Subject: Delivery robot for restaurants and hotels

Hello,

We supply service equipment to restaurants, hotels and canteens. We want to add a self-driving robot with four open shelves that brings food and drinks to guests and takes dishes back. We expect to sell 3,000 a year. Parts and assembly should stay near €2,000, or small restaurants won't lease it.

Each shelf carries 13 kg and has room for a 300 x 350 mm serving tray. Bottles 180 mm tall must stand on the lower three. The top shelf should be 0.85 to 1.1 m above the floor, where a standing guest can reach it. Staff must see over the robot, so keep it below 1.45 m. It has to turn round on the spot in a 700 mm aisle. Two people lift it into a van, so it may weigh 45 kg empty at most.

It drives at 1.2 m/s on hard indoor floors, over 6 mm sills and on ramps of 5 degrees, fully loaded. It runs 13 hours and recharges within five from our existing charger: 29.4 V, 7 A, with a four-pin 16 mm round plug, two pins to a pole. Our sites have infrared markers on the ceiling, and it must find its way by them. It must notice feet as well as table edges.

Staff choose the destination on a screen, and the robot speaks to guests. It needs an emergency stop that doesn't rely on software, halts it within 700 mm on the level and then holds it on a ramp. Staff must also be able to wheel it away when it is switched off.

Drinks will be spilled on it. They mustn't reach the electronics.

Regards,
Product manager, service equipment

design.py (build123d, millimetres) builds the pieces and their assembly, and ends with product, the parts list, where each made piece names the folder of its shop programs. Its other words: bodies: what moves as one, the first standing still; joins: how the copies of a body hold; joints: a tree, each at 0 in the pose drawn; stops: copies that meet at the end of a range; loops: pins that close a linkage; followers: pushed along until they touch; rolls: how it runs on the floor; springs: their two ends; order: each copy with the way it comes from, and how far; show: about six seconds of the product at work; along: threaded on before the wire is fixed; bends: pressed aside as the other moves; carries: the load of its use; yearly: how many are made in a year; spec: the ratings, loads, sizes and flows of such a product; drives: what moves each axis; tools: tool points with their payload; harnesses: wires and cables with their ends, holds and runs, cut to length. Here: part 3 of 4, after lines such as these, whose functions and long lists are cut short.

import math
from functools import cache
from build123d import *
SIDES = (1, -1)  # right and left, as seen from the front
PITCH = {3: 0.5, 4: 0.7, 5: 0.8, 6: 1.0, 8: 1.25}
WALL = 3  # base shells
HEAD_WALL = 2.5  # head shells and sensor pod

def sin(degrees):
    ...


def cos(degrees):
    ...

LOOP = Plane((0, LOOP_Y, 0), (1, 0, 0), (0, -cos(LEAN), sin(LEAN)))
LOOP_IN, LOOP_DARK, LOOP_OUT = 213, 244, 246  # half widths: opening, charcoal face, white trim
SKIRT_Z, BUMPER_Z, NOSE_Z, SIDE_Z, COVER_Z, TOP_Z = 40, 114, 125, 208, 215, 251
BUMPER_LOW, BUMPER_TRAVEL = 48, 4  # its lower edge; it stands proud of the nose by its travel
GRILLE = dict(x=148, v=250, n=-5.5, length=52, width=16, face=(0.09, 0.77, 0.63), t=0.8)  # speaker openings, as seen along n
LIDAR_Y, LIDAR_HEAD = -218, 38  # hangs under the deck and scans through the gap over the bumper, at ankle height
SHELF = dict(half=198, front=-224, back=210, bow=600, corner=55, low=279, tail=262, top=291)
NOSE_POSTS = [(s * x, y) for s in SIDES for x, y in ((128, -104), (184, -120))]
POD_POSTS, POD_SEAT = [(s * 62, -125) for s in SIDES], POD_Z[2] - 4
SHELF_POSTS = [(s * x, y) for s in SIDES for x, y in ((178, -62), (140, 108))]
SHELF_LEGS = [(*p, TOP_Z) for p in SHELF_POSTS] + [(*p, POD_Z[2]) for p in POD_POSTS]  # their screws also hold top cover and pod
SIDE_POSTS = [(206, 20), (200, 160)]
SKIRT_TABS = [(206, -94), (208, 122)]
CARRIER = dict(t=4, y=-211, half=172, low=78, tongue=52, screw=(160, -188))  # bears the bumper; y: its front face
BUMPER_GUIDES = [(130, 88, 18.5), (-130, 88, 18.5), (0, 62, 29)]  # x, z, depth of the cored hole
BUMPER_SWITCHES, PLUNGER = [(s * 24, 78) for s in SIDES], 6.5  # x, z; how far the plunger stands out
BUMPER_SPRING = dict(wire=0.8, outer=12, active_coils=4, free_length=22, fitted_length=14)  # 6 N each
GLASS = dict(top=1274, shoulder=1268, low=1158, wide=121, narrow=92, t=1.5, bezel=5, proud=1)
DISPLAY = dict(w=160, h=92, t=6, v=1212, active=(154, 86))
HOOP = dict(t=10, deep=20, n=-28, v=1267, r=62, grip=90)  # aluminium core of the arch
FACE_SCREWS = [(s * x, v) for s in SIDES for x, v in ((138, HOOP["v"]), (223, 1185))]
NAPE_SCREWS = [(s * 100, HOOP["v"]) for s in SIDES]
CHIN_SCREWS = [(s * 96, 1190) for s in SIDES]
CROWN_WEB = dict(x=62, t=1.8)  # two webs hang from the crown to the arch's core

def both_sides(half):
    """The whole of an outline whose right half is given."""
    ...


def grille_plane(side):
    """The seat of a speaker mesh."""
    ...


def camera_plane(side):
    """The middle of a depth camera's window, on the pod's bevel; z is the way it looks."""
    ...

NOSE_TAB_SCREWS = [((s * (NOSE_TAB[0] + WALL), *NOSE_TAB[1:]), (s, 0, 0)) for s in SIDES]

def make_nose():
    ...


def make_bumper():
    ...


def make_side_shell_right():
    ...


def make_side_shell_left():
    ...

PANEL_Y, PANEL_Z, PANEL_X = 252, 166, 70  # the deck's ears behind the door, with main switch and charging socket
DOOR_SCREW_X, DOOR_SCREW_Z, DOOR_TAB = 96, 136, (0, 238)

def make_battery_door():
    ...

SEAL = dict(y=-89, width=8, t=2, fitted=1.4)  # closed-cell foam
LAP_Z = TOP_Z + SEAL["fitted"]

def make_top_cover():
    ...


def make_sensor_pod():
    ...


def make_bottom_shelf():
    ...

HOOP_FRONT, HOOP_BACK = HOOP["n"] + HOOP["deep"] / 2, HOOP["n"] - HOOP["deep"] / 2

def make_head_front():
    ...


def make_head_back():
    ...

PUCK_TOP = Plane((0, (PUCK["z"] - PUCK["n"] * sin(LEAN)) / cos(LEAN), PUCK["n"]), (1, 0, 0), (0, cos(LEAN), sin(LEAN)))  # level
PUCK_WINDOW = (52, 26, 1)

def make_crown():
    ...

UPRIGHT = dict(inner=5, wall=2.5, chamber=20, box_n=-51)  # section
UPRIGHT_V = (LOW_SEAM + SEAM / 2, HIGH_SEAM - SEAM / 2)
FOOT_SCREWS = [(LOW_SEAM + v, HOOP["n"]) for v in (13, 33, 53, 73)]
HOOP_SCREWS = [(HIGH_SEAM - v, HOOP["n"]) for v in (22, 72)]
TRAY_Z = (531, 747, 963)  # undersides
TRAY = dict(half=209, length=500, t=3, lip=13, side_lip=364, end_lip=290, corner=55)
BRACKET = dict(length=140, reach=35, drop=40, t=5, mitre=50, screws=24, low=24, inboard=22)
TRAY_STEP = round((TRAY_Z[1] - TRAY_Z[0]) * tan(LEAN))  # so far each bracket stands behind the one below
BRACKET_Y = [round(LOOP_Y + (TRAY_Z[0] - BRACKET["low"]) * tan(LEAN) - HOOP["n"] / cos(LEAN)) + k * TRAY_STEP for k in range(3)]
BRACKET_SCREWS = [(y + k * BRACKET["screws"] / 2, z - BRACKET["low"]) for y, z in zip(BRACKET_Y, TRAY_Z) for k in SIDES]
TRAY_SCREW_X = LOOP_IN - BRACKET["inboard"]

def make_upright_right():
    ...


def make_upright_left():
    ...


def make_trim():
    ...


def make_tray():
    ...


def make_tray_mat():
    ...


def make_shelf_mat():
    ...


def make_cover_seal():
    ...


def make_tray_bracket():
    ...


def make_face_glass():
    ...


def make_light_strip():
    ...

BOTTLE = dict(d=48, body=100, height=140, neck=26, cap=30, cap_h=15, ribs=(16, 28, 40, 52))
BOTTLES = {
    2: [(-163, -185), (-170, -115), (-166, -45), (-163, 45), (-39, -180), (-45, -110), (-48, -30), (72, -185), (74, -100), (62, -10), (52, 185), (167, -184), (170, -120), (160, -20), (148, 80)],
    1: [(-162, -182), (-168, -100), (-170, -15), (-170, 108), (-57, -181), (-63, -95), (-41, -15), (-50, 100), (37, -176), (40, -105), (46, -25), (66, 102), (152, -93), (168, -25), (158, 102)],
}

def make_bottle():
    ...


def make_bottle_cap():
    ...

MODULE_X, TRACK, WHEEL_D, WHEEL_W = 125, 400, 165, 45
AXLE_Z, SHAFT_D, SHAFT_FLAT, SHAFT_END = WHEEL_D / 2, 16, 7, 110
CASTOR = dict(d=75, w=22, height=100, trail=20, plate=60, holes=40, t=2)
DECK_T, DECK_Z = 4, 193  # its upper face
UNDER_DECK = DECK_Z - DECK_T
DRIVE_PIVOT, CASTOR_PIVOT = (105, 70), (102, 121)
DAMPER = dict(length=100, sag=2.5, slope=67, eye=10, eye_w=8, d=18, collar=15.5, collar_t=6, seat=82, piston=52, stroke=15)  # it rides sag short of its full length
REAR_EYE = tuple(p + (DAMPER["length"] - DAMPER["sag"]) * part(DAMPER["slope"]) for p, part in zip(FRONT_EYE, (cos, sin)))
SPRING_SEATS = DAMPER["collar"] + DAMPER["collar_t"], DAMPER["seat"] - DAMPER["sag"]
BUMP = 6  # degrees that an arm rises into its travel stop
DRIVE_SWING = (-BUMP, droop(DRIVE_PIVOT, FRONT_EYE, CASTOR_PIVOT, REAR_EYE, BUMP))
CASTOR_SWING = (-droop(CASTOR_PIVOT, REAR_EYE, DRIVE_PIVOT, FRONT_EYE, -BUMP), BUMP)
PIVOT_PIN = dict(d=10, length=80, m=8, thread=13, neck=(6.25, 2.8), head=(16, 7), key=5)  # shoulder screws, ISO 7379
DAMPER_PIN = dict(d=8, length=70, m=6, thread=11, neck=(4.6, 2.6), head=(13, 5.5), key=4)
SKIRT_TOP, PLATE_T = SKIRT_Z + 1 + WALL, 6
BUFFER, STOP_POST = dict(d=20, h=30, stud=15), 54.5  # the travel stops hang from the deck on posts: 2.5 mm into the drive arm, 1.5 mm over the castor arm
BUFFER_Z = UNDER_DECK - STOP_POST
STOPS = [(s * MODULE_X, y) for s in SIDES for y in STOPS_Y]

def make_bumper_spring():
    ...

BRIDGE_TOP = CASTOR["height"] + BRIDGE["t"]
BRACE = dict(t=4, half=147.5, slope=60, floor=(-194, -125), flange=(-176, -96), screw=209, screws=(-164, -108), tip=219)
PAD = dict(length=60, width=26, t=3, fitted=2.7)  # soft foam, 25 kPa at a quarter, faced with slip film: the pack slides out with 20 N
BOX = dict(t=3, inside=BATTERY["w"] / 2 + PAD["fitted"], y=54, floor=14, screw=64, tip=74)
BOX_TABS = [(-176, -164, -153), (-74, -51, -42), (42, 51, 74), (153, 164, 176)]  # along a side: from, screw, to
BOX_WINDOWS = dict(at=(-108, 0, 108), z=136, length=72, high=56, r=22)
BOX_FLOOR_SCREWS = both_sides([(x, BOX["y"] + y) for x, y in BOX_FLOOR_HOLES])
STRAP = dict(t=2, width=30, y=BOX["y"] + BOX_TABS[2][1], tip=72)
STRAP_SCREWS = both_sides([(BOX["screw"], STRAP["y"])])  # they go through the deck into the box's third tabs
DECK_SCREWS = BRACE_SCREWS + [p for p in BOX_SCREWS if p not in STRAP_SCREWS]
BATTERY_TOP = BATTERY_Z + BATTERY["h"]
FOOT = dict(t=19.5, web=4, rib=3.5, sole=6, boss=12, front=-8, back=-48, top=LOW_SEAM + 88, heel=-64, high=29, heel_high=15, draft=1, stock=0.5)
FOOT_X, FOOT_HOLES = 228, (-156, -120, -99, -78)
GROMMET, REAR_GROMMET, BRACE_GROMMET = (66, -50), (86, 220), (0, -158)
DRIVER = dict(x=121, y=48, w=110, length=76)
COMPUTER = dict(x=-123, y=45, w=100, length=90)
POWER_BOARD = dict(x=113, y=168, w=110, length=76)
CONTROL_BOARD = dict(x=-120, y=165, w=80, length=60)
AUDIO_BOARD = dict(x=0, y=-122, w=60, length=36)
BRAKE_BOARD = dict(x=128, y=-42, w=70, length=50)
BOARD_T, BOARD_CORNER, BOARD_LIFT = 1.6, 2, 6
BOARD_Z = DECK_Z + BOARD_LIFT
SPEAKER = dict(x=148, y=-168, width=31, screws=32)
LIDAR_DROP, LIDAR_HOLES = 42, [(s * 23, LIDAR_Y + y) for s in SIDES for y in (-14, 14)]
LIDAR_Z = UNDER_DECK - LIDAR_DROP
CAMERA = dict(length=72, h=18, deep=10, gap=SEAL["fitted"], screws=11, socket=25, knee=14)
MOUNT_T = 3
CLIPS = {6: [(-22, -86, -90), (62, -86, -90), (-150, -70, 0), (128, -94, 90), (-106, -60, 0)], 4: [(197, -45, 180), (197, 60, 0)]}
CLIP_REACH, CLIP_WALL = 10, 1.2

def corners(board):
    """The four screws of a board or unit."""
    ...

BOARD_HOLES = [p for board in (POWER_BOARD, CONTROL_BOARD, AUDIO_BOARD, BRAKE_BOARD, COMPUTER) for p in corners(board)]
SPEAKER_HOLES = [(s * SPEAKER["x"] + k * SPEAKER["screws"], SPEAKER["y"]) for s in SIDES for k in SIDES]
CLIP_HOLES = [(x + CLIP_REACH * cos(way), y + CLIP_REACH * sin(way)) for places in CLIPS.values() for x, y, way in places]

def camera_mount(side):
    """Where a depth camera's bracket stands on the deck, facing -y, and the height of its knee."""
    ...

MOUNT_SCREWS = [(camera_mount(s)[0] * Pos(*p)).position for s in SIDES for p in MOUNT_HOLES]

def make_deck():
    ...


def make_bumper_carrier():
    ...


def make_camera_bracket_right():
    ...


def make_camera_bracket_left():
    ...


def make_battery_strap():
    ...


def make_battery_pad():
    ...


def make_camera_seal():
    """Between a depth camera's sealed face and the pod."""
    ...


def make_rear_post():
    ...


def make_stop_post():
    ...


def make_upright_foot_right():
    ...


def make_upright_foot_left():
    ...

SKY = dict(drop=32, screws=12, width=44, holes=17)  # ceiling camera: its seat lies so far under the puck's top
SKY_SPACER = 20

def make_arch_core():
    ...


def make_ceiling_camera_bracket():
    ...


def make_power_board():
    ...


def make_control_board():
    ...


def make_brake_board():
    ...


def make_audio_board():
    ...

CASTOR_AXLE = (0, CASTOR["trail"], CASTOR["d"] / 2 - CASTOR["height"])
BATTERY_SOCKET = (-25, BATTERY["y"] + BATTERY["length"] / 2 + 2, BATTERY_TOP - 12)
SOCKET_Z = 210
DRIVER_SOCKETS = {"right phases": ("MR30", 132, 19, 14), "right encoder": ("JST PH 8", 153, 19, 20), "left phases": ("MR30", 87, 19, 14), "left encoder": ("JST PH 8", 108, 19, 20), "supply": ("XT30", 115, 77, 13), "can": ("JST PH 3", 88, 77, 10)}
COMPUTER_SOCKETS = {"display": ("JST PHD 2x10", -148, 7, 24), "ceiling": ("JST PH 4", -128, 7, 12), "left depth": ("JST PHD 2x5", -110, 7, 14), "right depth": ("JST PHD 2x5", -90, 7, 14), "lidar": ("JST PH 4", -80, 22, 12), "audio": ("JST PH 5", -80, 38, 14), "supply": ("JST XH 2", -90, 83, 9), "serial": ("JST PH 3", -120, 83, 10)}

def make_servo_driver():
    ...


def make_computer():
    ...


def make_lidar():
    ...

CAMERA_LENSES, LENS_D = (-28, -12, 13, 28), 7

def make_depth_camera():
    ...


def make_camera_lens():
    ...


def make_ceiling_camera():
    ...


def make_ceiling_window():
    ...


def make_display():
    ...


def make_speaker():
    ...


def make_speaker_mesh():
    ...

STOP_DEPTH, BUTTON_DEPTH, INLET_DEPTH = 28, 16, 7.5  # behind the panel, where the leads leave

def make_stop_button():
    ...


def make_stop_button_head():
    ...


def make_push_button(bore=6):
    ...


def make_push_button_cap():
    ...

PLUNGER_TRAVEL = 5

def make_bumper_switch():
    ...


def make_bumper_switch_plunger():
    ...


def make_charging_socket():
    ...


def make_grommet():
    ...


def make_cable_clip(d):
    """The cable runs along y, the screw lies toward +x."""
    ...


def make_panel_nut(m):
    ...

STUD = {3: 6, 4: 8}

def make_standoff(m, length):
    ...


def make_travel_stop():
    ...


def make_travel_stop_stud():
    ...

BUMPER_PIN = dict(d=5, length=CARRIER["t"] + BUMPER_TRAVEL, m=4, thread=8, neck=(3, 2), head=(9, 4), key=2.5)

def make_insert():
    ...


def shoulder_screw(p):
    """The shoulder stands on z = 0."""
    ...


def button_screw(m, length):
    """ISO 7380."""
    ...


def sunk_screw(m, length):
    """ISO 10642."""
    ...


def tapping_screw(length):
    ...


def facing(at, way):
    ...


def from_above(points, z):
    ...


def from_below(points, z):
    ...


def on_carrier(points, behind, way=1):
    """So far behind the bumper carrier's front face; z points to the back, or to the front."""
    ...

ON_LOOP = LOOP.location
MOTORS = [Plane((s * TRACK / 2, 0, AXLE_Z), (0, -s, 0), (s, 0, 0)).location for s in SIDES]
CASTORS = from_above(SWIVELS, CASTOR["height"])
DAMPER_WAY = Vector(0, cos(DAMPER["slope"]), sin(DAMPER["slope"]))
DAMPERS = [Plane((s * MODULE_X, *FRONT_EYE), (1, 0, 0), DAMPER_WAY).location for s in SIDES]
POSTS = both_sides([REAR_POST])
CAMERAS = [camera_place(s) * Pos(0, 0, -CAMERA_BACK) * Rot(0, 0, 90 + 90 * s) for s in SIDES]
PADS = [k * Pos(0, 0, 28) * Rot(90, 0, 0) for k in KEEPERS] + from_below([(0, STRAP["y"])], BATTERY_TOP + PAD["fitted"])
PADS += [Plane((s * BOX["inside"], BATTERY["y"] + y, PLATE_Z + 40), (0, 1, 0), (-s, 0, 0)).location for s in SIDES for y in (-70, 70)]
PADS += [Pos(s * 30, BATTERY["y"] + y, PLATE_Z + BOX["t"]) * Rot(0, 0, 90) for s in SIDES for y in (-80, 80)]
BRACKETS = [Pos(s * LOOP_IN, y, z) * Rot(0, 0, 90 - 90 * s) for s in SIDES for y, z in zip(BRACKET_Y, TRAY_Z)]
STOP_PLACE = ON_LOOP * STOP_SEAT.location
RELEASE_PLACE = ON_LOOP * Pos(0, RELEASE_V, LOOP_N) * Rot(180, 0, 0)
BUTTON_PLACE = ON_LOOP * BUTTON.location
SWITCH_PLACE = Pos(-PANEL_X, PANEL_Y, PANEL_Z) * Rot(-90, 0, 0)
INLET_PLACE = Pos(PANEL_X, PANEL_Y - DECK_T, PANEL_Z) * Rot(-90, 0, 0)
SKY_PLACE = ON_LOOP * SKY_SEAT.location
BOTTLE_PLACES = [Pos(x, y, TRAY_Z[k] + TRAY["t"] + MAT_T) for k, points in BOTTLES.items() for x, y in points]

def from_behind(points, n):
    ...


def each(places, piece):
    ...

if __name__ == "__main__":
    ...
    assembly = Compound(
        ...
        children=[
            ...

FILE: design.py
            Pos(0, STRAP["y"], BATTERY_TOP + PAD["fitted"]) * make_battery_strap(),  # Battery strap-1
            *each(from_above(STRAP_SCREWS, DECK_Z + STRAP["t"]), button_screw(6, 16)),  # Strap screw
            *each(PADS, make_battery_pad()),  # Battery pad
            *each([Pos(*p) for p in POSTS], make_rear_post()),  # Rear post
            *each(from_below(POSTS, SKIRT_TOP) + from_above(POSTS, DECK_Z), button_screw(6, 16)),  # Post screw
            Pos(0, 0, UNDER_DECK) * make_deck(),  # Deck-1
            *each(from_above(DECK_SCREWS, DECK_Z), button_screw(6, 12)),  # Deck screw
            *each(from_above(STOPS, BUFFER_Z), make_stop_post()),  # Stop post
            *each(from_above(STOPS, DECK_Z), button_screw(6, 16)),  # Stop post screw
            *each(from_above(STOPS, BUFFER_Z), make_travel_stop()),  # Travel stop
            *each(from_above(STOPS, BUFFER_Z), make_travel_stop_stud()),  # Travel stop stud
            Pos() * make_upright_foot_right(),  # Upright foot right-1
            Pos() * make_upright_foot_left(),  # Upright foot left-1
            *each(from_below(both_sides([(FOOT_X, y) for y in FOOT_HOLES]), UNDER_DECK), button_screw(6, 12)),  # Sole screw
            *each(from_above(both_sides([GROMMET, REAR_GROMMET]), DECK_Z) + from_above([BRACE_GROMMET], BRIDGE_TOP + BRACE["t"]), make_grommet()),  # Grommet
            *each(from_above(BOARD_HOLES, DECK_Z), make_standoff(3, BOARD_LIFT)),  # Board standoff
            Pos(POWER_BOARD["x"], POWER_BOARD["y"], BOARD_Z) * make_power_board(),  # Power board-1
            Pos(CONTROL_BOARD["x"], CONTROL_BOARD["y"], BOARD_Z) * make_control_board(),  # Control board-1
            Pos(AUDIO_BOARD["x"], AUDIO_BOARD["y"], BOARD_Z) * make_audio_board(),  # Audio board-1
            Pos(BRAKE_BOARD["x"], BRAKE_BOARD["y"], BOARD_Z) * make_brake_board(),  # Brake board-1
            Pos(COMPUTER["x"], COMPUTER["y"], BOARD_Z) * make_computer(),  # Computer-1
            *each(from_above(BOARD_HOLES, BOARD_Z + BOARD_T), button_screw(3, 5)),  # Board screw
            Pos(DRIVER["x"], DRIVER["y"], DECK_Z) * make_servo_driver(),  # Servo driver-1
            *each(from_above(both_sides([(SPEAKER["x"], SPEAKER["y"])]), DECK_Z), make_speaker()),  # Speaker
            *each(from_below(LIDAR_HOLES, UNDER_DECK), make_standoff(3, LIDAR_DROP)),  # Tall standoff
            Pos(0, LIDAR_Y, LIDAR_Z) * Rot(0, 180, 0) * make_lidar(),  # Lidar-1
            *each(from_above(corners(DRIVER), DECK_Z + BOARD_T) + from_above(SPEAKER_HOLES, DECK_Z + 2) + from_below(LIDAR_HOLES, LIDAR_Z - 2), button_screw(3, 6)),  # Unit screw
            camera_mount(1)[0] * make_camera_bracket_right(),  # Camera bracket right-1
            camera_mount(-1)[0] * make_camera_bracket_left(),  # Camera bracket left-1
            *each(from_below([tuple(p) for p in MOUNT_SCREWS], UNDER_DECK), button_screw(3, 8)),  # Camera bracket screw
            *each(CAMERAS, make_depth_camera()),  # Depth camera
            *each([c * Pos(x, 0, CAMERA["deep"]) for c in CAMERAS for x in CAMERA_LENSES], make_camera_lens()),  # Depth camera lens
            *each([c * Pos(0, 0, CAMERA["deep"]) for c in CAMERAS], make_camera_seal()),  # Camera seal
            *each([c * p for c in CAMERAS for p in from_below(both_sides([(CAMERA["screws"], 0)]), -MOUNT_T)], button_screw(3, 8)),  # Depth camera screw
            *each([Pos(x, y, DECK_Z) * Rot(0, 0, way) for x, y, way in CLIPS[6]], make_cable_clip(6)),  # Cable clip
            *each([Pos(x, y, DECK_Z) * Rot(0, 0, way) for x, y, way in CLIPS[4]], make_cable_clip(4)),  # Small cable clip
            *each(from_above(CLIP_HOLES, DECK_Z + 2 * CLIP_WALL), button_screw(4, 8)),  # Clip screw
            SWITCH_PLACE * make_push_button(),  # Main switch-1
            SWITCH_PLACE * make_push_button_cap(),  # Main switch cap-1
            SWITCH_PLACE * Pos(0, 0, -DECK_T - 2.5) * make_panel_nut(12),  # Main switch nut-1
            INLET_PLACE * make_charging_socket(),  # Charging socket-1
            INLET_PLACE * Pos(0, 0, DECK_T) * make_panel_nut(16),  # Charging socket nut-1
            *each(from_above(NOSE_POSTS + SHELF_POSTS, DECK_Z), make_standoff(4, TOP_Z - WALL - DECK_Z)),  # Cover standoff
            *each(from_above(POD_POSTS, DECK_Z), make_standoff(4, POD_SEAT - DECK_Z)),  # Pod standoff
            *each(from_above(both_sides(SIDE_POSTS), DECK_Z), make_standoff(4, SIDE_Z - WALL - DECK_Z)),  # Side standoff
            ON_LOOP * make_upright_right(),  # Upright right-1
            ON_LOOP * make_upright_left(),  # Upright left-1
            *each([ON_LOOP * facing((s * LOOP_IN, *p), (-s, 0, 0)) for points in (FOOT_SCREWS, HOOP_SCREWS) for s in SIDES for p in points], sunk_screw(6, 16)),  # Upright screw
            *each([ON_LOOP * Pos(0, sum(UPRIGHT_V) / 2) * Rot(0, 0, a) for a in (0, 180)], make_trim()),  # Trim
            ON_LOOP * make_arch_core(),  # Arch core-1
            *each(from_behind(both_sides([(SKY["screws"], HOOP["v"])]), HOOP_BACK), make_standoff(4, SKY_SPACER)),  # Arch standoff
            SKY_PLACE * Pos(0, 0, -MOUNT_T) * make_ceiling_camera_bracket(),  # Ceiling camera bracket-1
            *each(from_behind(both_sides([(SKY["screws"], HOOP["v"])]), HOOP_BACK - SKY_SPACER - MOUNT_T), button_screw(4, 8)),  # Arch screw
            SKY_PLACE * make_ceiling_camera(),  # Ceiling camera-1
            *each([SKY_PLACE * Pos(s * SKY["holes"], -2, 2) for s in SIDES], button_screw(3, 6)),  # Ceiling camera screw
            ON_LOOP * make_crown(),  # Crown-1
            ON_LOOP * PUCK_TOP.offset(-PUCK_WINDOW[2]).location * make_ceiling_window(),  # Ceiling window-1
            *each(from_behind(both_sides([(CROWN_WEB["x"], HOOP["v"])]), HOOP_BACK - CROWN_WEB["t"]), button_screw(4, 8)),  # Crown screw
            ON_LOOP * make_head_front(),  # Head front-1
            ON_LOOP * Pos(0, 0, -GLASS["t"]) * make_face_glass(),  # Face glass-1
            ON_LOOP * Pos(0, DISPLAY["v"], -GLASS["t"]) * make_display(),  # Display-1
            BUTTON_PLACE * make_push_button(),  # Power button-1
            BUTTON_PLACE * make_push_button_cap(),  # Power button cap-1
            BUTTON_PLACE * Pos(0, 0, -HEAD_WALL - 2.5) * make_panel_nut(12),  # Power button nut-1
            *each(from_behind(FACE_SCREWS, HOOP_BACK), tapping_screw(32)),  # Head front screw
            ON_LOOP * make_head_back(),  # Head back-1
            STOP_PLACE * make_stop_button(),  # Emergency stop-1
            STOP_PLACE * make_stop_button_head(),  # Emergency stop head-1
            STOP_PLACE * Pos(0, 0, -HEAD_WALL - 2.5) * make_panel_nut(16),  # Emergency stop nut-1
            RELEASE_PLACE * make_push_button(),  # Brake release-1
            RELEASE_PLACE * make_push_button_cap(),  # Brake release cap-1
            RELEASE_PLACE * Pos(0, 0, -HEAD_WALL - 2.5) * make_panel_nut(12),  # Brake release nut-1
            *each(from_behind(NAPE_SCREWS, HOOP_BACK - WALL), button_screw(4, 12)),  # Head back screw
            *each(from_behind(CHIN_SCREWS, HOOP_FRONT - WALL), tapping_screw(13)),  # Chin screw
            Pos(0, 0, BRIDGE_TOP) * make_bumper_carrier(),  # Bumper carrier-1
            *each(from_below(both_sides([CARRIER["screw"]]), CASTOR["height"]), button_screw(4, 8)),  # Bumper screw
            Pos(0, -BUMPER_TRAVEL, 0) * make_bumper(),  # Bumper-1
            *each(on_carrier(BUMPER_GUIDES, -BUMPER_TRAVEL), make_insert()),  # Bumper insert
            *each(on_carrier(BUMPER_GUIDES, -BUMPER_TRAVEL), shoulder_screw(BUMPER_PIN)),  # Bumper pin
            *each(on_carrier(BUMPER_GUIDES, 0, -1), make_bumper_spring()),  # Bumper spring
            *each(on_carrier(BUMPER_SWITCHES, 0, -1), make_bumper_switch()),  # Bumper switch
            *each(on_carrier(BUMPER_SWITCHES, 0, -1), make_bumper_switch_plunger()),  # Bumper switch plunger
            *each(on_carrier(BUMPER_SWITCHES, CARRIER["t"]), make_panel_nut(12)),  # Bumper switch nut
            ON_LOOP * make_nose(),  # Nose-1
            *each([grille_plane(1).location, grille_plane(-1).location * Pos(0, 0, GRILLE["t"]) * Rot(0, 180, 0)], make_speaker_mesh()),  # Speaker mesh
            Pos() * make_sensor_pod(),  # Sensor pod-1
            *each(from_above(NOSE_POSTS, TOP_Z) + [facing(*p) for p in NOSE_TAB_SCREWS], button_screw(4, 8)),  # Nose screw
            Pos() * make_side_shell_right(),  # Side shell right-1
            Pos() * make_side_shell_left(),  # Side shell left-1
            *each(from_above(both_sides(SIDE_POSTS), SIDE_Z) + from_below(both_sides(SKIRT_TABS), SKIRT_Z + 1), button_screw(4, 8)),  # Side screw
            Pos() * make_battery_door(),  # Battery door-1
            *each([facing((s * DOOR_SCREW_X, PANEL_Y + WALL, DOOR_SCREW_Z), (0, 1, 0)) for s in SIDES] + from_below([DOOR_TAB], SKIRT_Z + 1), button_screw(4, 8)),  # Door screw
            Pos() * make_top_cover(),  # Top cover-1
            Pos(0, SEAL["y"], LAP_Z - SEAL["t"]) * make_cover_seal(),  # Cover seal-1
            Pos() * make_light_strip(),  # Light strip-1
            Pos() * make_bottom_shelf(),  # Bottom shelf-1
            *each([Pos(x, y, z + WALL) for x, y, z in SHELF_LEGS], button_screw(4, 12)),  # Shelf screw
            Pos(0, 0, SHELF["top"]) * make_shelf_mat(),  # Shelf mat-1
            *each(BRACKETS, make_tray_bracket()),  # Tray bracket
            *each([facing((s * (LOOP_IN - BRACKET["t"]), *p), (-s, 0, 0)) for s in SIDES for p in BRACKET_SCREWS], sunk_screw(5, 12)),  # Tray bracket screw
            *each([Pos(0, 0, z) for z in TRAY_Z], make_tray()),  # Tray
            *each([Pos(s * TRAY_SCREW_X, y + k * TRAY_STEP, z + TRAY["t"]) for y, z in zip(BRACKET_Y, TRAY_Z) for s in SIDES for k in SIDES], sunk_screw(4, 8)),  # Tray screw
            *each([Pos(0, 0, z + TRAY["t"]) for z in TRAY_Z], make_tray_mat()),  # Tray mat
            *each(BOTTLE_PLACES, make_bottle()),  # Bottle
            *each([p * Pos(0, 0, BOTTLE["height"]) for p in BOTTLE_PLACES], make_bottle_cap()),  # Bottle cap
        ]
    )


# ---------------------------------------------------------------- pieces

CHARCOAL, WHITE, DARK_PAINT = "#44464c plastic", "#f2f2f0 plastic", "#44464c paint"
SHEET_ALLOY, PROFILE_ALLOY = "aluminium 5052-H32", "aluminium 6063-T6"
HUB_MOTOR = "brushless hub motor wheel 6.5 inch, 24 V 150 W, 5 N m rated, 12 N m peak, 0.8 N m/A, 0.8 ohm, with Hall sensors, 4096-line encoder and spring-applied 4 N m brake (20 to 30 V, 12 W to lift, 1.5 W held, closes within 50 ms)"
SWIVEL_CASTOR = "swivel castor, top plate 60 x 60, 75 x 22 polyurethane, 20 mm trail, 60 kg"
OIL_DAMPER = "oil damper for a coil spring, 100 mm between 10 mm eyes at full length, 15 mm stroke, 6 N s/mm both ways"
RUBBER_BUFFER = "cylindrical rubber buffer 20 x 30, stud M6 x 15, 55 Shore A, 36 N/mm, 15 mm travel"
PLUNGER_SWITCH = "sealed plunger switch for a 12 mm hole, 1 NC, opens after 0.8 of its 5 mm, 36 V 2 A, with leads"
DEPTH_CAMERA = "stereo depth camera module with a sealed face, USB 3, 5 V 2 W"
TOUCHSCREEN = "7 inch touchscreen with bonded cover glass, LVDS, 12 V 3 W"
STOP_SWITCH = "emergency stop button for a 16 mm hole, low 30 mm head, twist release, 2 NC, with leads"
WATER = "bottle of drinking water 200 ml"


def made(material, finish, *names):
    return {name: {"folder": name.lower().replace(" ", "_"), "material": material, "finish": finish} for name in names}


def standard(what, *names):
    return {name: {"bought": what} for name in names}


def locking(what, *names):
    """A nylon patch locks the thread; an adhesive would crack the ABS."""
    return standard(f"{what} with nylon patch", *names)


def unit(what, material, finish, grams, *threads, **more):
    return {"bought": what, "material": material, "finish": finish, "grams": grams, **({"threads": list(threads)} if threads else {}), **more}


def thread(male, d, start, end, x=0, pitch=None):
    return {"male": male, "d": d, "pitch": pitch or PITCH.get(d, 1), "from": [x, 0, start], "to": [x, 0, end]}


def standoff(m, length):
    ends = thread(True, m, 0, -STUD[m]), thread(False, m, length, length - min(STUD[m], length - 1))
    return unit(f"male-female hexagon standoff M{m} x {length} + {STUD[m]}, brass", "brass", "brass", round(0.0235 * m * m * length, 1), *ends)


def shoulder_pin(p, grams, *more):
    what = ", ".join([f"shoulder screw {p['d']} x {p['length']}", f"M{p['m']}", *more])
    return unit(what, "alloy steel 12.9", "blackened steel", grams, thread(True, p["m"], -p["neck"][1], -p["thread"]))


def panel_nut(m):
    return unit(f"panel nut M{m} x 1", "brass", "nickel", 1.5, thread(False, m, 0, 2.5))


def push_button(name, action):
    what = f"push button for a 12 mm hole, {action}, 36 V 2 A, with leads"
    return {name: unit(what, "aluminium", "black plastic", 6, thread(True, 12, 0, -11)), f"{name} cap": unit(what, "aluminium", "black plastic", 1), f"{name} nut": panel_nut(12)}


PIECES = {
    **made(SHEET_ALLOY, "aluminium", "Base plate", "Deck", "Battery box side", "Battery keeper", "Battery strap"),
    **made(SHEET_ALLOY, "black paint", "Bumper carrier", "Bridge brace"),
    **made("steel DC01", "zinc steel", "Camera bracket right", "Camera bracket left", "Ceiling camera bracket"),
    **made("mild steel S235", "zinc steel", "Castor bridge", "Arm bracket", "Drive arm", "Arm tube", "Castor arm", "Shaft clamp"),
    **made("spring steel", "blackened steel", "Suspension spring", "Bumper spring"),
    **made("aluminium 6061-T6", "aluminium", "Rear post", "Stop post", "Shaft saddle"),
    **made("aluminium A380", "aluminium", "Upright foot right", "Upright foot left"),
    **made(PROFILE_ALLOY, "aluminium", "Arch core"),
    **made(PROFILE_ALLOY, DARK_PAINT, "Upright right", "Upright left", "Tray bracket"),
    **made(SHEET_ALLOY, "#303134 paint", "Tray"),
    **made("acetal (POM)", "black plastic", "Damper spacer"),

    **made("foam", "black rubber", "Battery pad", "Cover seal", "Camera seal"),
    **made("silicone", "#353535 plastic", "Tray mat"),
    **made("silicone", "#58595b plastic", "Shelf mat"),
    **made("ABS", CHARCOAL, "Nose", "Sensor pod", "Top cover", "Bottom shelf", "Head front", "Bumper"),
    **made("ABS", WHITE, "Side shell right", "Side shell left", "Battery door", "Trim", "Crown", "Head back"),
    **made("FR4", "green plastic", "Power board", "Control board", "Audio board", "Brake board"),
    "Motor shaft": unit(HUB_MOTOR, "steel", "steel", 125),
    "Motor stator": unit(HUB_MOTOR, "steel", "steel", 720),
    "Motor winding": unit(HUB_MOTOR, "copper", "copper", 420),
    "Motor encoder": unit(HUB_MOTOR, "FR4", "green plastic", 10),
    "Motor bearing": unit(HUB_MOTOR, "steel", "steel", 45),
    "Motor brake": unit(HUB_MOTOR, "steel", "black paint", 350),
    "Motor rotor": unit(HUB_MOTOR, "steel", "nickel", 450),
    "Motor encoder ring": unit(HUB_MOTOR, "ferrite", "black plastic", 10),
    "Motor rim": unit(HUB_MOTOR, "aluminium", "black paint", 310),
    "Motor cover": unit(HUB_MOTOR, "aluminium", "black paint", 125),
    "Tyre": unit(HUB_MOTOR, "rubber", "black rubber", 440),
    "Castor plate": unit(SWIVEL_CASTOR, "zinc steel", "zinc steel", 105),
    "Castor fork": unit(SWIVEL_CASTOR, "zinc steel", "zinc steel", 150),
    "Castor wheel": unit(SWIVEL_CASTOR, "rubber", "dark grey plastic", 85),
    "Damper body": unit(OIL_DAMPER, "aluminium", "black paint", 35, thread(True, DAMPER["d"], 13, 58)),
    "Damper rod": unit(OIL_DAMPER, "steel", "chrome", 40),
    "Damper collar": unit("spring collar nut M18 x 1", "aluminium", "aluminium", 6, thread(False, DAMPER["d"], DAMPER["collar"], DAMPER["collar"] + DAMPER["collar_t"])),
    "Pivot bush": unit("flanged plain bush 10 x 12 x 5, flange 18, plastic", "filled pa6 with solid lubricant", "dark grey plastic", 0.5),
    "Pivot pin": shoulder_pin(PIVOT_PIN, 64, "ISO 7379", "12.9"),
    "Damper pin": shoulder_pin(DAMPER_PIN, 35, "ISO 7379", "12.9"),
    "Bumper pin": shoulder_pin(BUMPER_PIN, 3.8, "12.9", "with nylon patch"),
    "Travel stop": unit(RUBBER_BUFFER, "rubber", "black rubber", 10.5),
    "Travel stop stud": unit(RUBBER_BUFFER, "zinc steel", "zinc steel", 5.8, thread(True, 6, 0, BUFFER["stud"])),
    "Bumper switch": unit(PLUNGER_SWITCH, "aluminium", "black plastic", 6, thread(True, 12, 0, -11)),
    "Bumper switch plunger": unit(PLUNGER_SWITCH, "PA6", "black plastic", 0.8),
    "Bumper switch nut": panel_nut(12),
    "Battery": unit("lithium-ion battery pack 25.2 V 25.6 Ah, 7S8P, with protection board and thermistor", "ABS", "#23406e plastic", 4000),
    "Servo driver": unit("two-channel servo motor driver 24 V, 15 A a channel, CAN", "aluminium", "black paint", 280),
    "Computer": unit("Android single-board computer 12 V 10 W with Wi-Fi", "FR4", "#1d5c3a plastic", 130),
    "Lidar": unit("planar lidar scanner 25 m, 5 V 1.5 W", "PC", "black plastic", 50),
    "Depth camera": unit(DEPTH_CAMERA, "aluminium", "#08090b plastic", 28, *[thread(False, 3, 0, 6, s * CAMERA["screws"]) for s in SIDES]),
    "Depth camera lens": unit(DEPTH_CAMERA, "glass", "#8fa3ad plastic", 0.1),
    "Ceiling camera": unit("infrared marker camera with illuminator, USB, 5 V 1.5 W", "PC", "black plastic", 18),
    "Ceiling window": unit("infrared filter glass, cut to size", "glass", "#14090b plastic", 3),
    "Face glass": unit(TOUCHSCREEN, "glass", "#08090b plastic", 45),
    "Display": unit(TOUCHSCREEN, "glass", "#151b29 plastic", 200),
    "Speaker": unit("waterproof box loudspeaker 4 ohm 3 W", "ABS", "black plastic", 35),
    "Speaker mesh": unit("self-adhesive water-repellent acoustic mesh, cut to size", "fabric", "#222327 plastic", 0.4),
    "Light strip": unit("self-adhesive side-emitting LED strip, potted in polyurethane, blue, 5 V 3 W", "TPU", "#9db8ff plastic", 45),
    "Emergency stop": unit(STOP_SWITCH, "PA6", "yellow plastic", 12, thread(True, 16, 0, -12)),
    "Emergency stop head": unit(STOP_SWITCH, "PA6", "red plastic", 7),
    "Emergency stop nut": panel_nut(16),
    **push_button("Main switch", "latching"),
    **push_button("Power button", "momentary"),
    **push_button("Brake release", "momentary"),
    "Charging socket": unit("GX aviation connector, 16 mm panel socket, 4 pins of 5 A, two to a pole, 125 V, 10 A, with leads", "zinc", "nickel", 12, thread(True, 16, 0, 11.5)),
    "Charging socket nut": panel_nut(16),
    "Grommet": unit("rubber grommet for a 20 mm hole, 20 x 15, 4 mm panel", "rubber", "black rubber", 2),
    "Cable clip": unit("nylon P-clip 6 mm, M4", "pa6", "black plastic", 0.7, flexible=True),
    "Small cable clip": unit("nylon P-clip 4 mm, M4", "pa6", "black plastic", 0.5, flexible=True),
    "Board standoff": standoff(3, BOARD_LIFT),
    "Tall standoff": standoff(3, LIDAR_DROP),
    "Cover standoff": standoff(4, TOP_Z - WALL - DECK_Z),
    "Pod standoff": standoff(4, POD_SEAT - DECK_Z),
    "Side standoff": standoff(4, SIDE_Z - WALL - DECK_Z),
    "Arch standoff": standoff(4, SKY_SPACER),
    **standard("CLINCH M6", "Bridge nut", "Brace nut", "Box nut", "Arm bracket nut", "Castor arm nut"),
    **standard("ISO7040 M8", "Pivot nut"),
    **standard("ISO7040 M6", "Damper nut"),
    **standard("ISO2338 4x10", "Bracket dowel", "Saddle dowel"),
    **standard("INSERT M4x8", "Bumper insert"),
    **locking("ISO7380 M3x5", "Board screw"),
    **locking("ISO7380 M3x6", "Unit screw", "Ceiling camera screw"),
    **locking("ISO7380 M3x8", "Camera bracket screw", "Depth camera screw"),
    **locking("ISO7380 M4x8", "Clip screw", "Arch screw", "Crown screw", "Bumper screw", "Nose screw", "Side screw", "Door screw"),
    **locking("ISO7380 M4x12", "Keeper screw", "Head back screw", "Shelf screw"),
    **locking("ISO7380 M6x12", "Saddle screw", "Castor screw", "Sole screw", "Deck screw"),
    **locking("ISO7380 M6x16", "Chassis screw", "Front castor screw", "Post screw", "Stop post screw", "Strap screw"),
    **locking("ISO7380 M6x40", "Clamp screw"),
    **locking("ISO10642 M4x8", "Tray screw"),
    **locking("ISO10642 M4x10", "Box screw"),
    **locking("ISO10642 M5x12", "Tray bracket screw"),
    **locking("ISO10642 M6x16", "Upright screw"),
    **standard("TAPPING 3.9x32", "Head front screw"),
    **standard("TAPPING 3.9x13", "Chin screw"),
    "Bottle": unit(WATER, "PET", "clear", 210, prop=True),
    "Bottle cap": unit(WATER, "HDPE", "#12b04a plastic", 2, prop=True),
}


# ---------------------------------------------------------------- bodies, joints and order

RIGHT, LEFT, BACK, FRONT, ABOVE, BELOW = (Vector(*v) for v in ((1, 0, 0), (-1, 0, 0), (0, 1, 0), (0, -1, 0), (0, 0, 1), (0, 0, -1)))
ALONG_V, ALONG_N = LOOP.y_dir, LOOP.z_dir
HANDS = ((1, "right", 1), (2, "left", -1))  # copy number, name, side
CASTOR_NAMES = [f"{hand} {end} castor" for end in ("front", "rear") for _, hand, _ in HANDS]


def one(k, *names):
    return [f"{name}-{k}" for name in names]


def many(name, count, k=1):
    """The k-th run of count copies."""
    return [f"{name}-{(k - 1) * count + i + 1}" for i in range(count)]


def put(copies, way, travel=30):
    return {"put": copies, "from": way, "travel": travel}


def lead(copies, *moves):
    return {"put": copies, "path": moves}


def group(name, first, *steps):
    return {"group": name, "steps": [{"put": first}, *steps]}


def motor_fixed(k):
    return one(k, "Motor shaft", "Motor stator", "Motor winding", "Motor encoder", "Motor brake", "Motor bearing") + one(k + 2, "Motor bearing")


def motor_turning(k):
    return one(k, "Tyre", "Motor rim", "Motor cover", "Motor rotor", "Motor encoder ring")


def castor(k):
    return one(k, "Castor plate", "Castor fork", "Castor wheel")


def hinge(name, on, at, axis, swing=None):
    return {"name": name, "type": "hinge", "on": on, "moves": name, "at": at, "axis": axis, **({"range": swing} if swing else {})}


def slide(name, on, at, axis, travel):
    return hinge(name, on, at, axis, travel) | {"type": "slide"}


BODIES, JOINTS, ENDS, LOOPS, SPRINGS, PRESSED, MODULE_STEPS = {"chassis": ["Base plate-1"]}, [], [], [], [], [], []
for k, hand, side in HANDS:
    x, damper = side * MODULE_X, DAMPERS[k - 1]
    drive, trailing, body, rod = (f"{hand} {name}" for name in ("drive arm", "castor arm", "damper", "damper rod"))
    eye = lambda j: one(j, "Damper pin", "Damper nut") + many("Pivot bush", 2, j)
    front, rear = 2 * k - 1, 2 * k
    BODIES[drive] = one(k, "Drive arm", "Arm tube", "Shaft saddle", "Shaft clamp") + many("Saddle dowel", 2, k) + many("Saddle screw", 2, k) + many("Clamp screw", 4, k) + motor_fixed(k) + eye(front)
    BODIES[trailing] = one(k, "Castor arm") + one(k + 2, "Castor plate") + many("Castor screw", 4, k) + many("Castor arm nut", 4, k) + eye(rear)
    BODIES[f"{hand} wheel"] = motor_turning(k)
    BODIES[body] = one(k, "Damper body", "Damper collar", "Suspension spring") + many("Damper spacer", 2, front)
    BODIES[rod] = one(k, "Damper rod") + many("Damper spacer", 2, rear)
    # The arms keep no setting: the springs bear both against the floor, and each drops as the other rises.
    sprung = lambda other, angle: {"holds_by": one(k, "Suspension spring", "Damper rod"), "after": {other: angle}}
    JOINTS += [hinge(drive, "chassis", (x, *DRIVE_PIVOT), RIGHT, DRIVE_SWING) | sprung(trailing, BUMP), hinge(trailing, "chassis", (x, *CASTOR_PIVOT), RIGHT, CASTOR_SWING) | sprung(drive, -BUMP)]
    JOINTS += [hinge(f"{hand} wheel", drive, MOTORS[k - 1].position, RIGHT), hinge(body, drive, damper.position, RIGHT, (-15, 15))]
    JOINTS += [slide(rod, body, damper.position + DAMPER_WAY * 55, DAMPER_WAY, (DAMPER["sag"] - DAMPER["stroke"], DAMPER["sag"]))]
    LOOPS += [{"between": [rod, trailing], "at": (x, *REAR_EYE), "axis": RIGHT}]
    low, high = (damper.position + DAMPER_WAY * seat for seat in SPRING_SEATS)
    SPRINGS += [{"copy": f"Suspension spring-{k}", "from": [body, low], "to": [rod, high]}]
    for joint, arm, (up, down), j in ((drive, "Drive arm", DRIVE_SWING, front), (trailing, "Castor arm", CASTOR_SWING[::-1], rear)):
        ENDS += [{"joint": joint, "at": up, "between": [f"{arm}-{k}", f"Travel stop-{j}"]}, {"joint": joint, "at": down, "between": one(k, "Damper rod", "Damper body")}]
    # Each rubber spring is squeezed by its arm's web, and by what is screwed behind that web.
    PRESSED += [[f"Travel stop-{front}", copy] for copy in one(k, "Drive arm", "Shaft saddle")] + [[f"Travel stop-{rear}", copy] for copy in one(k, "Castor arm") + one(k + 2, "Castor plate")]
    pair = lambda name, j: [put([copy], way, 10) for copy, way in zip(many(name, 2, j), (RIGHT, LEFT))]
    pinned = lambda name, j: [put(one(j, f"{name} pin"), RIGHT * side, 100), put(one(j, f"{name} nut"), LEFT * side)]
    MODULE_STEPS += [
        group(f"{hand} saddle", one(k, "Shaft saddle"), put(many("Saddle dowel", 2, k), ABOVE)),
        group(drive, one(k, "Drive arm"), put(one(k, "Arm tube"), ABOVE, 40), *pair("Pivot bush", front)),
        group(trailing, one(k, "Castor arm"), put(many("Castor arm nut", 4, k), ABOVE, 60), *pair("Pivot bush", rear), put(castor(k + 2), BELOW), put(many("Castor screw", 4, k), BELOW, 110)),
        group(body, one(k, "Damper body", "Damper rod"), put(one(k, "Suspension spring"), -DAMPER_WAY, 100), put(one(k, "Damper collar"), -DAMPER_WAY, 40), *pair("Damper spacer", front), *pair("Damper spacer", rear)),
        group(
            f"{hand} module", one(k, "Arm bracket"), put(many("Arm bracket nut", 4, k), ABOVE, 100), put([f"@{drive}"], ABOVE, 100), *pinned("Pivot", front), put([f"@{trailing}"], BACK, 100), *pinned("Pivot", rear),
            put([f"@{body}"], DAMPER_WAY, 130), *pinned("Damper", front), *pinned("Damper", rear),
            put([f"@{hand} saddle"], BELOW, 60), put(many("Saddle screw", 2, k), ABOVE),
            put(motor_fixed(k) + motor_turning(k), RIGHT * side, 70), put(one(k, "Shaft clamp"), BELOW), put(many("Clamp screw", 4, k), ABOVE, 45),
        ),
        put(many("Bracket dowel", 2, k), ABOVE),
        put([f"@{hand} module"], ABOVE, 130),
        put(many("Chassis screw", 4, k + 1), BELOW),
    ]
for k, (name, place, carrier) in enumerate(zip(CASTOR_NAMES, CASTORS, ("chassis", "chassis", "right castor arm", "left castor arm")), 1):
    BODIES[f"{name} swivel"], BODIES[f"{name} wheel"] = one(k, "Castor fork"), one(k, "Castor wheel")
    JOINTS += [hinge(f"{name} swivel", carrier, place.position + BELOW * 10, ABOVE), hinge(f"{name} wheel", f"{name} swivel", place.position + CASTOR_AXLE, RIGHT)]
BUTTONS = [("stop button", "Emergency stop head", STOP_PLACE, 4), ("brake release", "Brake release cap", RELEASE_PLACE, 2), ("power button", "Power button cap", BUTTON_PLACE, 2), ("main switch", "Main switch cap", SWITCH_PLACE, 2)]
for name, cap, place, travel in BUTTONS:
    BODIES[name] = one(1, cap)
    JOINTS += [slide(name, "chassis", place.position, -Plane(place).z_dir, (0, travel))]

# The bumper floats on three pins and springs: a touch anywhere on it opens one switch or both.
BODIES["bumper"], FOLLOWERS = ["Bumper-1"] + many("Bumper insert", 3) + many("Bumper pin", 3), []
JOINTS += [slide("bumper", "chassis", on_carrier(BUMPER_GUIDES, 0)[0].position, BACK, (0, BUMPER_TRAVEL))]
ENDS += [{"joint": "bumper", "at": at, "between": [copy, "Bumper carrier-1"]} for at, copy in ((0, "Bumper pin-1"), (BUMPER_TRAVEL, "Bumper-1"))]
for k, place in enumerate(on_carrier(BUMPER_GUIDES, 0), 1):
    SPRINGS += [{"copy": f"Bumper spring-{k}", "from": ["chassis", place.position], "to": ["bumper", place.position + FRONT * BUMPER_SPRING["fitted_length"]]}]
for (k, hand, _), place in zip(HANDS, on_carrier(BUMPER_SWITCHES, 0)):
    name = f"{hand} bumper switch"
    BODIES[name] = one(k, "Bumper switch plunger")
    JOINTS += [slide(name, "chassis", place.position, BACK, (0, PLUNGER_TRAVEL))]
    FOLLOWERS += [{"joint": name, "between": [*BODIES[name], "Bumper-1"], "toward": -1}]

BOTTLE_TRAYS = [k + 1 for k, points in BOTTLES.items() for _ in points]
JOINS = [
    *[[nut, "Castor bridge-1", "press"] for nut in many("Bridge nut", 4)],  # clinched: the sheet flows into an undercut of the nut
    *[[nut, "Bridge brace-1", "press"] for nut in many("Brace nut", 12)],
    *[[nut, f"Battery box side-{k}", "press"] for k in (1, 2) for nut in many("Box nut", len(BOX_TABS), k)],
    *[[nut, f"{piece}-{k}", "press"] for piece in ("Arm bracket", "Castor arm") for k in (1, 2) for nut in many(f"{piece} nut", 4, k)],
    *[[bush, f"{arm}-{k}", "press"] for k in (1, 2) for j, arm in ((2 * k - 1, "Drive arm"), (2 * k, "Castor arm")) for bush in many("Pivot bush", 2, j)],  # sold oversize, drawn as fitted
    *[[spacer, f"Damper {part}-{k}", "press"] for k in (1, 2) for j, part in ((2 * k - 1, "body"), (2 * k, "rod")) for spacer in many("Damper spacer", 2, j)],
    *[[*one(k, "Arm tube", "Drive arm"), "weld"] for k in (1, 2)],  # MIG, in a jig: a fillet of 2.2 round each end
    *[[dowel, "Base plate-1", "press"] for dowel in many("Bracket dowel", 4)],
    *[[dowel, f"Shaft saddle-{k}", "press"] for k in (1, 2) for dowel in many("Saddle dowel", 2, k)],
    *[[insert, "Bumper-1", "press"] for insert in many("Bumper insert", 3)],  # set hot: the knurl melts into the boss
    *[[f"Trim-{k}", f"Upright {hand}-1", "snap"] for k, hand, _ in HANDS],
    *[[*one(k, "Camera seal", "Depth camera"), "glue"] for k in (1, 2)],
    ["Cover seal-1", "Top cover-1", "glue"],
    *[[f"Battery pad-{k}", holder, "glue"] for k, holder in enumerate(["Battery keeper-1", "Battery keeper-2", "Battery strap-1"] + [f"Battery box side-{j}" for j in (1, 1, 2, 2)] * 2, 1)],
    *[[f"Tray mat-{k}", f"Tray-{k}", "rests"] for k in (1, 2, 3)],  # the mats lift out for washing
    *[[mesh, "Nose-1", "glue"] for mesh in many("Speaker mesh", 2)],
    ["Shelf mat-1", "Bottom shelf-1", "rests"],
    ["Light strip-1", "Top cover-1", "glue"],
    ["Face glass-1", "Head front-1", "glue"],  # adhesive tape, drawn without its thickness
    ["Ceiling window-1", "Crown-1", "glue"],
    *[[f"Bottle-{k}", f"Tray mat-{tray}", "rests"] for k, tray in enumerate(BOTTLE_TRAYS, 1)],
]

SKY_WAY, STOP_WAY = Plane(SKY_PLACE).z_dir, Plane(STOP_PLACE).z_dir
ORDER = [
    {"put": ["Base plate-1"]},
    group("brace", ["Bridge brace-1"], put(many("Brace nut", 8) + ["Grommet-5"], ABOVE), put(many("Brace nut", 4, 3), BELOW)),
    group("bridge", ["Castor bridge-1"], put(many("Bridge nut", 4), ABOVE, 60), put(["@brace"], ABOVE), put(castor(1), BELOW, 60), put(castor(2), BELOW, 60), put(many("Front castor screw", 8), BELOW, 110)),
    put(["@bridge"], ABOVE, 60),
    put(many("Chassis screw", 4), BELOW),
    *MODULE_STEPS,
    *[group(f"{hand} box side", one(k, "Battery box side"), put(many("Box nut", len(BOX_TABS), k), BELOW), put(one(2 * k + 2, "Battery pad") + one(2 * k + 3, "Battery pad"), LEFT * side)) for k, hand, side in HANDS],
    *[put([f"@{hand} box side"], ABOVE, 140) for _, hand, _ in HANDS],
    put(many("Box screw", len(BOX_FLOOR_SCREWS)), ABOVE),
    put(many("Battery pad", len(PADS))[-4:], ABOVE),
    *[group(f"keeper {k}", one(k, "Battery keeper"), put(one(k, "Battery pad"), way)) for k, way in ((1, BACK), (2, FRONT))],
    put(["@keeper 1"], ABOVE, 140),
    put(many("Keeper screw", 2), ABOVE),
    put(many("Rear post", 2), ABOVE, 130),
    put(many("Post screw", 2), BELOW),
    *[
        group(
            f"{hand} camera", [f"Camera bracket {hand}-1"], put(one(k, "Depth camera") + many("Depth camera lens", 4, k), camera_plane(side).z_dir),
            put(many("Depth camera screw", 2, k), -camera_plane(side).z_dir, 12), put(one(k, "Camera seal"), camera_plane(side).z_dir),
        )
        for k, hand, side in HANDS
    ],
    group(
        "deck", ["Deck-1"], put(one(1, "Upright foot right", "Upright foot left"), ABOVE), put(many("Sole screw", 8), BELOW), put(["@right camera"], ABOVE), put(["@left camera"], ABOVE),
        put(many("Camera bracket screw", 4), BELOW), put(many("Grommet", 4), ABOVE), put(one(1, "Main switch", "Main switch cap"), BACK), put(["Main switch nut-1"], FRONT),
        put(["Charging socket-1"], FRONT), put(["Charging socket nut-1"], BACK), put(many("Board standoff", len(BOARD_HOLES)) + many("Cover standoff", 8) + many("Pod standoff", 2) + many("Side standoff", 4), ABOVE),
        put(many("Stop post", 4), BELOW), put(many("Stop post screw", 4), ABOVE), *[put(one(k, "Travel stop", "Travel stop stud"), BELOW) for k in (1, 2, 3, 4)],
        put(one(1, "Power board", "Control board", "Audio board", "Brake board", "Computer", "Servo driver") + many("Speaker", 2), ABOVE, 60), put(many("Board screw", len(BOARD_HOLES)) + many("Unit screw", 8), ABOVE),
        put(many("Tall standoff", 4), BELOW), put(["Lidar-1"], BELOW), put(many("Unit screw", 4, 3), BELOW),
        put(many("Cable clip", len(CLIPS[6])) + many("Small cable clip", len(CLIPS[4])), ABOVE), put(many("Clip screw", len(CLIP_HOLES)), ABOVE),
    ),
    put(["@deck"], ABOVE),
    put(many("Post screw", 2, 2) + many("Deck screw", len(DECK_SCREWS)), ABOVE),
    put(["Battery-1"], BACK, 340),
    lead(["@keeper 2"], ABOVE * 2, BACK * 110),
    put(many("Keeper screw", 2, 2), ABOVE),
    group("strap", ["Battery strap-1"], put(["Battery pad-3"], BELOW, 50)),
    put(["@strap"], ABOVE, 60),
    put(many("Strap screw", 2), ABOVE),
    put(one(1, "Upright right", "Upright left"), ALONG_V, 100),
    *[put(many("Upright screw", 4, k), LEFT * side) for k, _, side in HANDS],
    group(
        "arch", ["Arch core-1"], put(many("Arch standoff", 2), -ALONG_N), put(["Ceiling camera bracket-1"], -ALONG_N, 40), put(many("Arch screw", 2), -ALONG_N),
        put(["Ceiling camera-1"], SKY_WAY), put(many("Ceiling camera screw", 2), SKY_WAY),
    ),
    put(["@arch"], ALONG_V, 100),
    *[put(many("Upright screw", 2, k + 4), LEFT * side) for k, _, side in HANDS],
    group("face", ["Head front-1"], put(one(1, "Face glass", "Display"), ALONG_N)),
    put(["@face"], ALONG_N, 80),
    put(many("Head front screw", 4), -ALONG_N, 50),
    put(one(1, "Power button", "Power button cap"), Plane(BUTTON_PLACE).z_dir),
    put(["Power button nut-1"], -Plane(BUTTON_PLACE).z_dir),
    group("crown", ["Crown-1"], put(["Ceiling window-1"], SKY_WAY)),
    put(["@crown"], ALONG_V, 180),
    put(many("Crown screw", 2), -ALONG_N),
    group(
        "nape", ["Head back-1"], put(one(1, "Emergency stop", "Emergency stop head"), STOP_WAY, 40), lead(["Emergency stop nut-1"], -STOP_WAY * STOP_DEPTH, ALONG_N * 40),
        put(one(1, "Brake release", "Brake release cap"), -ALONG_N), put(["Brake release nut-1"], ALONG_N),
    ),
    put(["@nape"], -ALONG_N, 70),
    put(many("Head back screw", 2) + many("Chin screw", 2), -ALONG_N, 85),
    group("bumper shell", ["Bumper-1"], put(many("Bumper insert", 3), BACK), put(many("Bumper spring", 3), BACK)),
    group(
        "bumper", ["Bumper carrier-1"], *[put(one(k, "Bumper switch", "Bumper switch plunger"), FRONT) for k in (1, 2)], put(many("Bumper switch nut", 2), BACK),
        put(["@bumper shell"], FRONT, 50), put(many("Bumper pin", 3), BACK),
    ),
    put(["@bumper"], FRONT, 70),
    put(many("Bumper screw", 2), BELOW),
    group("nose", ["Nose-1"], put(many("Speaker mesh", 2), ALONG_N)),
    put(["@nose"], ALONG_N, 180),
    put(["Sensor pod-1"], ABOVE, 90),
    put(many("Nose screw", 4), ABOVE),
    *[put(one(k + 4, "Nose screw"), RIGHT * side) for k, _, side in HANDS],
    *[put([f"Side shell {hand}-1"], RIGHT * side, 150) for _, hand, side in HANDS],
    put(many("Side screw", 4), ABOVE),
    put(many("Side screw", 4, 2), BELOW),
    put(["Battery door-1"], BACK, 40),
    put(many("Door screw", 2), BACK),
    put(["Door screw-3"], BELOW),
    group("cover", ["Top cover-1"], put(["Light strip-1", "Cover seal-1"], BELOW)),
    lead(["@cover"], ABOVE * 45, BACK * 360),
    lead(["Bottom shelf-1"], ABOVE * 40, BACK * 500),
    put(many("Shelf screw", 6), ABOVE, 55),
    put(["Shelf mat-1"], ABOVE),
    put(many("Trim", 2), -ALONG_N, 80),
    *[step for k, _, side in HANDS for step in (put(many("Tray bracket", 3, k), LEFT * side), put(many("Tray bracket screw", 6, k), LEFT * side))],
    *[step for k in (1, 2, 3) for step in (lead(one(k, "Tray"), ABOVE * 10, FRONT * 520), put(many("Tray screw", 4, k), ABOVE), put(one(k, "Tray mat"), ABOVE))],
    *[put(one(k + 1, "Bottle", "Bottle cap"), ABOVE, 15) for k in range(len(BOTTLE_PLACES))],
]


# ---------------------------------------------------------------- wiring: all of it
# Rails, all from the power board:
#   BAT   25.2 V from the pack, 15 A fuse; the charger feeds it 7 A through a 10 A fuse and an ideal diode (Battery, Charger)
#   VSYS  behind the main relay: the main switch feeds its coil, the power button pulls it in, and the control board holds it (Base, Head switches)
#   VMOT  8 A, 15 A peak, behind the stop relay, which closes after a precharge; both run through the emergency stop's first contact (Driver supply, Head switches)
#   BRAKE 25.2 V, 20 mA, through its second contact: it holds the brake relay (Brake)
#   LIFT  25.2 V, 0.12 A, 1 A peak, from the brake relay: without it the motors' springs apply their brakes (Right motor, Left motor)
#   +12V  1.7 A: computer, which feeds display, cameras, lidar and amplifier (Base)
#   +5V   0.8 A: control board, which makes its own 3.3 V and switches the light strip (Base, Light)
# The stop is of category 0: the button cuts the coils of brake relay and stop relay, and both drop at once whatever the software does.
# STOP_COIL runs over the brake board to the stop relay as STOP_HELD, with no capacitor on it; Zener diodes, two back to back across each coil of relays and brakes, keep the delay short.
# With the robot off or stopped, the release button lifts the brakes straight from the pack, by a 2 A fuse, for as long as it is held (Head switches, Brake).
# Hub motors, their Hall sensors and encoders: servo driver (Right motor, Left motor).
# The control board commands the driver over CAN, and closes stop and brake relays only after a restart is confirmed on the screen (Base).
# Stop, power button, bumper switches, and the volts of pack, charger and VMOT (a welded relay): control board inputs (Base, Bumper).
# Lidar: computer (Bumper). Depth cameras and amplifier: computer (Sensors). Display and ceiling camera: computer (Head). Loudspeakers: amplifier.
# Switches and charging socket come with leads, which get their plugs on the bench; each plug passes its panel hole and nut.
# Stop and release share one plug, which goes on when both sit in the head back.

STATUS_NETS, AUDIO_NETS = "PLUGGED GND +5V STOP BUTTON PACK BUS HOLD DRIVE", "+5V LINE_R GND LINE_L MUTE"
STOP_NETS, RELEASE_NETS, KEY_NETS, MAIN_NETS = "VIN STOP_COIL VIN BRAKE", "MAIN_FEED RELEASE", "KEY GND", "MAIN_FEED MAIN_COIL"
BRAKE_NETS, LIFT_NETS = "VIN GND BRAKE STOP_COIL STOP_HELD DRIVE_LOW RELEASE", "LIFT GND"
SIGNAL_COLOURS = ["yellow", "green", "blue", "white", "orange", "violet", "grey", "brown", "pink"]


def on_board(name, ref):
    return {"board": f"{name} board-1", "ref": ref}


def end(copy, by, at, out, row=RIGHT, **more):
    return {"on": copy, "by": by, "at": at, "out": out, "row": row, **more}


def on_driver(name):
    plug, x, y, _ = DRIVER_SOCKETS[name]
    return end("Servo driver-1", plug, (x, y, SOCKET_Z), ABOVE, keyed="labelled, and told apart by length")


def on_computer(name):
    plug, x, y, _ = COMPUTER_SOCKETS[name]
    return end("Computer-1", plug, (x, y, SOCKET_Z), ABOVE, keyed="labelled, and told apart by length")


def leads(copy, place, depth):
    return end(copy, "lead", (place * Pos(0, 0, -depth)).position, -Plane(place).z_dir, Plane(place).x_dir)


# Inline plugs of the panel switches: harness, pins, what they are stuck to, place, and the way to the switch.
INLINE = {
    "Main switch": ("Base", 2, "Deck-1", Vector(-64, 172, DECK_Z + 3.6), BACK, RIGHT),
    "Emergency stop": ("Head switches", 6, "Arch core-1", LOOP.from_local_coords((72, 1258.4, HOOP["n"])), LEFT, ALONG_N),
    "Power button": ("Head switches", 2, "Arch core-1", LOOP.from_local_coords((118, 1275.6, HOOP["n"])), LEFT, ALONG_N),
}


def inline(name, way=-1, **more):
    _, pins, copy, at, out, row = INLINE[name]
    return end(copy, f"JST SM {pins}", at, out * way, row, **more)


def in_clip(d, k):
    x, y, way = CLIPS[d][k - 1]
    return {"by": f"{'Cable' if d == 6 else 'Small cable'} clip-{k}", "at": (x, y, DECK_Z + d / 2 + CLIP_WALL), "along": (-sin(way), cos(way), 0)}


def tied(copy, at, along):
    return {"tie": copy, "at": at, "along": along}


def taped(copy, at, along):
    return {"by": "tape", "on": copy, "at": at, "along": along}


def in_loop(x, v, n):
    return LOOP.from_local_coords((x, v, n))


TAPES = range(380, 1121, 148)
UPWARD = ["foot", 85, *[step for v in TAPES for step in (TAPES.step + 1, f"tape {v}")][1:]]


def up_the_upright(hand, side, d):
    holds = {f"tape {v}": taped(f"Upright {hand}-1", in_loop(side * 231, v, UPRIGHT["box_n"] - d / 2 - 0.3), ALONG_V) for v in TAPES}
    holds["foot"] = taped(f"Upright foot {hand}-1", in_loop(side * 229, 300, FOOT["back"] - d / 2 - 0.2), ALONG_V)
    holds["bend"] = tied("Arch core-1", in_loop(side * 205, 1249, HOOP_BACK - d / 2 - 0.25), ALONG_V + LEFT * side)
    return holds


def wires(nets, a, b, size, amps, first=1):
    """One wire a net, from pin first onward of a to pin 1 onward of b."""
    colour = lambda k, net: "black" if net == "GND" else "red" if net[0] in "+V" or net in ("BAT", "CHARGE") else SIGNAL_COLOURS[k]
    return [[net, f"{a}.{first + k}", f"{b}.{k + 1}", f"{size} {colour(k, net)}", amps] for k, net in enumerate(nets.split())]


def covered(cover, *via):
    return {"via": list(via), "cover": cover}


def harness(name, ends, runs, conductors, holds=None, cables=(), after="Strap screw-1"):
    return {"name": name, "after": after, "ends": ends, "holds": holds or {}, "runs": runs, "wires": conductors, "cables": list(cables)}


MOTOR_LEAD = dict(d=6.5, loop=97)


def motor_harness(k, hand, side, holds, over_deck, branches):
    """The lead is tied to the bar between two windows of the box side, clear of their edges; the loop from there to the shaft takes up the arm's swing."""
    x, y = side * GROMMET[0], GROMMET[1]
    bar = (side * (BOX["inside"] + BOX["t"] + MOTOR_LEAD["d"] / 2), BOX["y"] + BOX_WINDOWS["at"][0] / 2, BOX_WINDOWS["z"])
    holds = {"bar": tied(f"Battery box side-{k}", bar, ABOVE) | {"after": "Box screw-1"}, **holds}
    ends = {"motor": end(f"Motor shaft-{k}", "mould", (side * SHAFT_END, 0, AXLE_Z), LEFT * side, BACK), "phases": on_driver(f"{hand} phases"), "encoder": on_driver(f"{hand} encoder"), "brake": on_board("Brake", f"J{k}") | {"keyed": "wired alike, so either fits"}}
    length, *rest = over_deck
    loop = covered("sleeve", "motor", MOTOR_LEAD["loop"], (x, 0, AXLE_Z + 8), "bar")
    trunk = covered("sleeve", "bar", length, (side * 58, -12, 158), (x, y + 5, DECK_Z - 18), (x, y - 3, DECK_Z + 8), *rest) | {"dressed": True}
    conductors = wires(" ".join(hand[0].upper() + phase for phase in "ABC"), "motor", "phases", "AWG18 silicone", 7) + wires("+5V GND HALL_A HALL_B HALL_C ENC_A ENC_B NTC", "motor", "encoder", "AWG28 flex", 0.05, 4)
    conductors += wires(LIFT_NETS, "motor", "brake", "AWG26 flex", 0.06, 12)
    return harness(f"{hand.capitalize()} motor", ends, [loop, trunk, *branches], conductors, holds)


def pigtail(name, place, depth, nets, run, after):
    ends = {"switch": leads(f"{name}-1", place, depth), "plug": inline(name, 1, mates=f"{INLINE[name][0]}.{name.lower()}")}
    return harness(f"{name} lead", ends, [["switch", *run, "plug"]], wires(nets, "switch", "plug", "AWG26", 0.1), after=after)


def on_camera(k):
    back = Plane(CAMERAS[k - 1])
    return end(f"Depth camera-{k}", "USB-C", back.from_local_coords((-CAMERA["socket"], 0, 0)), -back.z_dir, back.x_dir)


STRAP_TOP = BATTERY_TOP + PAD["fitted"] + STRAP["t"]
HARNESSES = [
    harness(
        "Battery", {"pack": end("Battery-1", "XT60", BATTERY_SOCKET, BACK), "board": on_board("Power", "J1")},
        [["pack", 95, (-15, 204, 197), (8, 202, 203), "board"]], wires("GND BAT", "pack", "board", "AWG14 silicone", 10),
    ),
    harness(
        "Charger", {"inlet": leads("Charging socket-1", INLET_PLACE, INLET_DEPTH), "board": on_board("Power", "J3")},
        [["inlet", 172, (76, 218, 170), (*REAR_GROMMET, DECK_Z), (78, 208, 228), (70, 176, 240), "board"]], wires("CHARGE GND", "inlet", "board", "AWG16 silicone", 7),
    ),
    harness(
        "Driver supply", {"board": on_board("Power", "J2"), "driver": on_driver("supply")},
        [["board", 122, (95, 155, 238), (111, 95, 238), "driver"]], wires("GND VMOT", "board", "driver", "AWG16 silicone", 8),
    ),
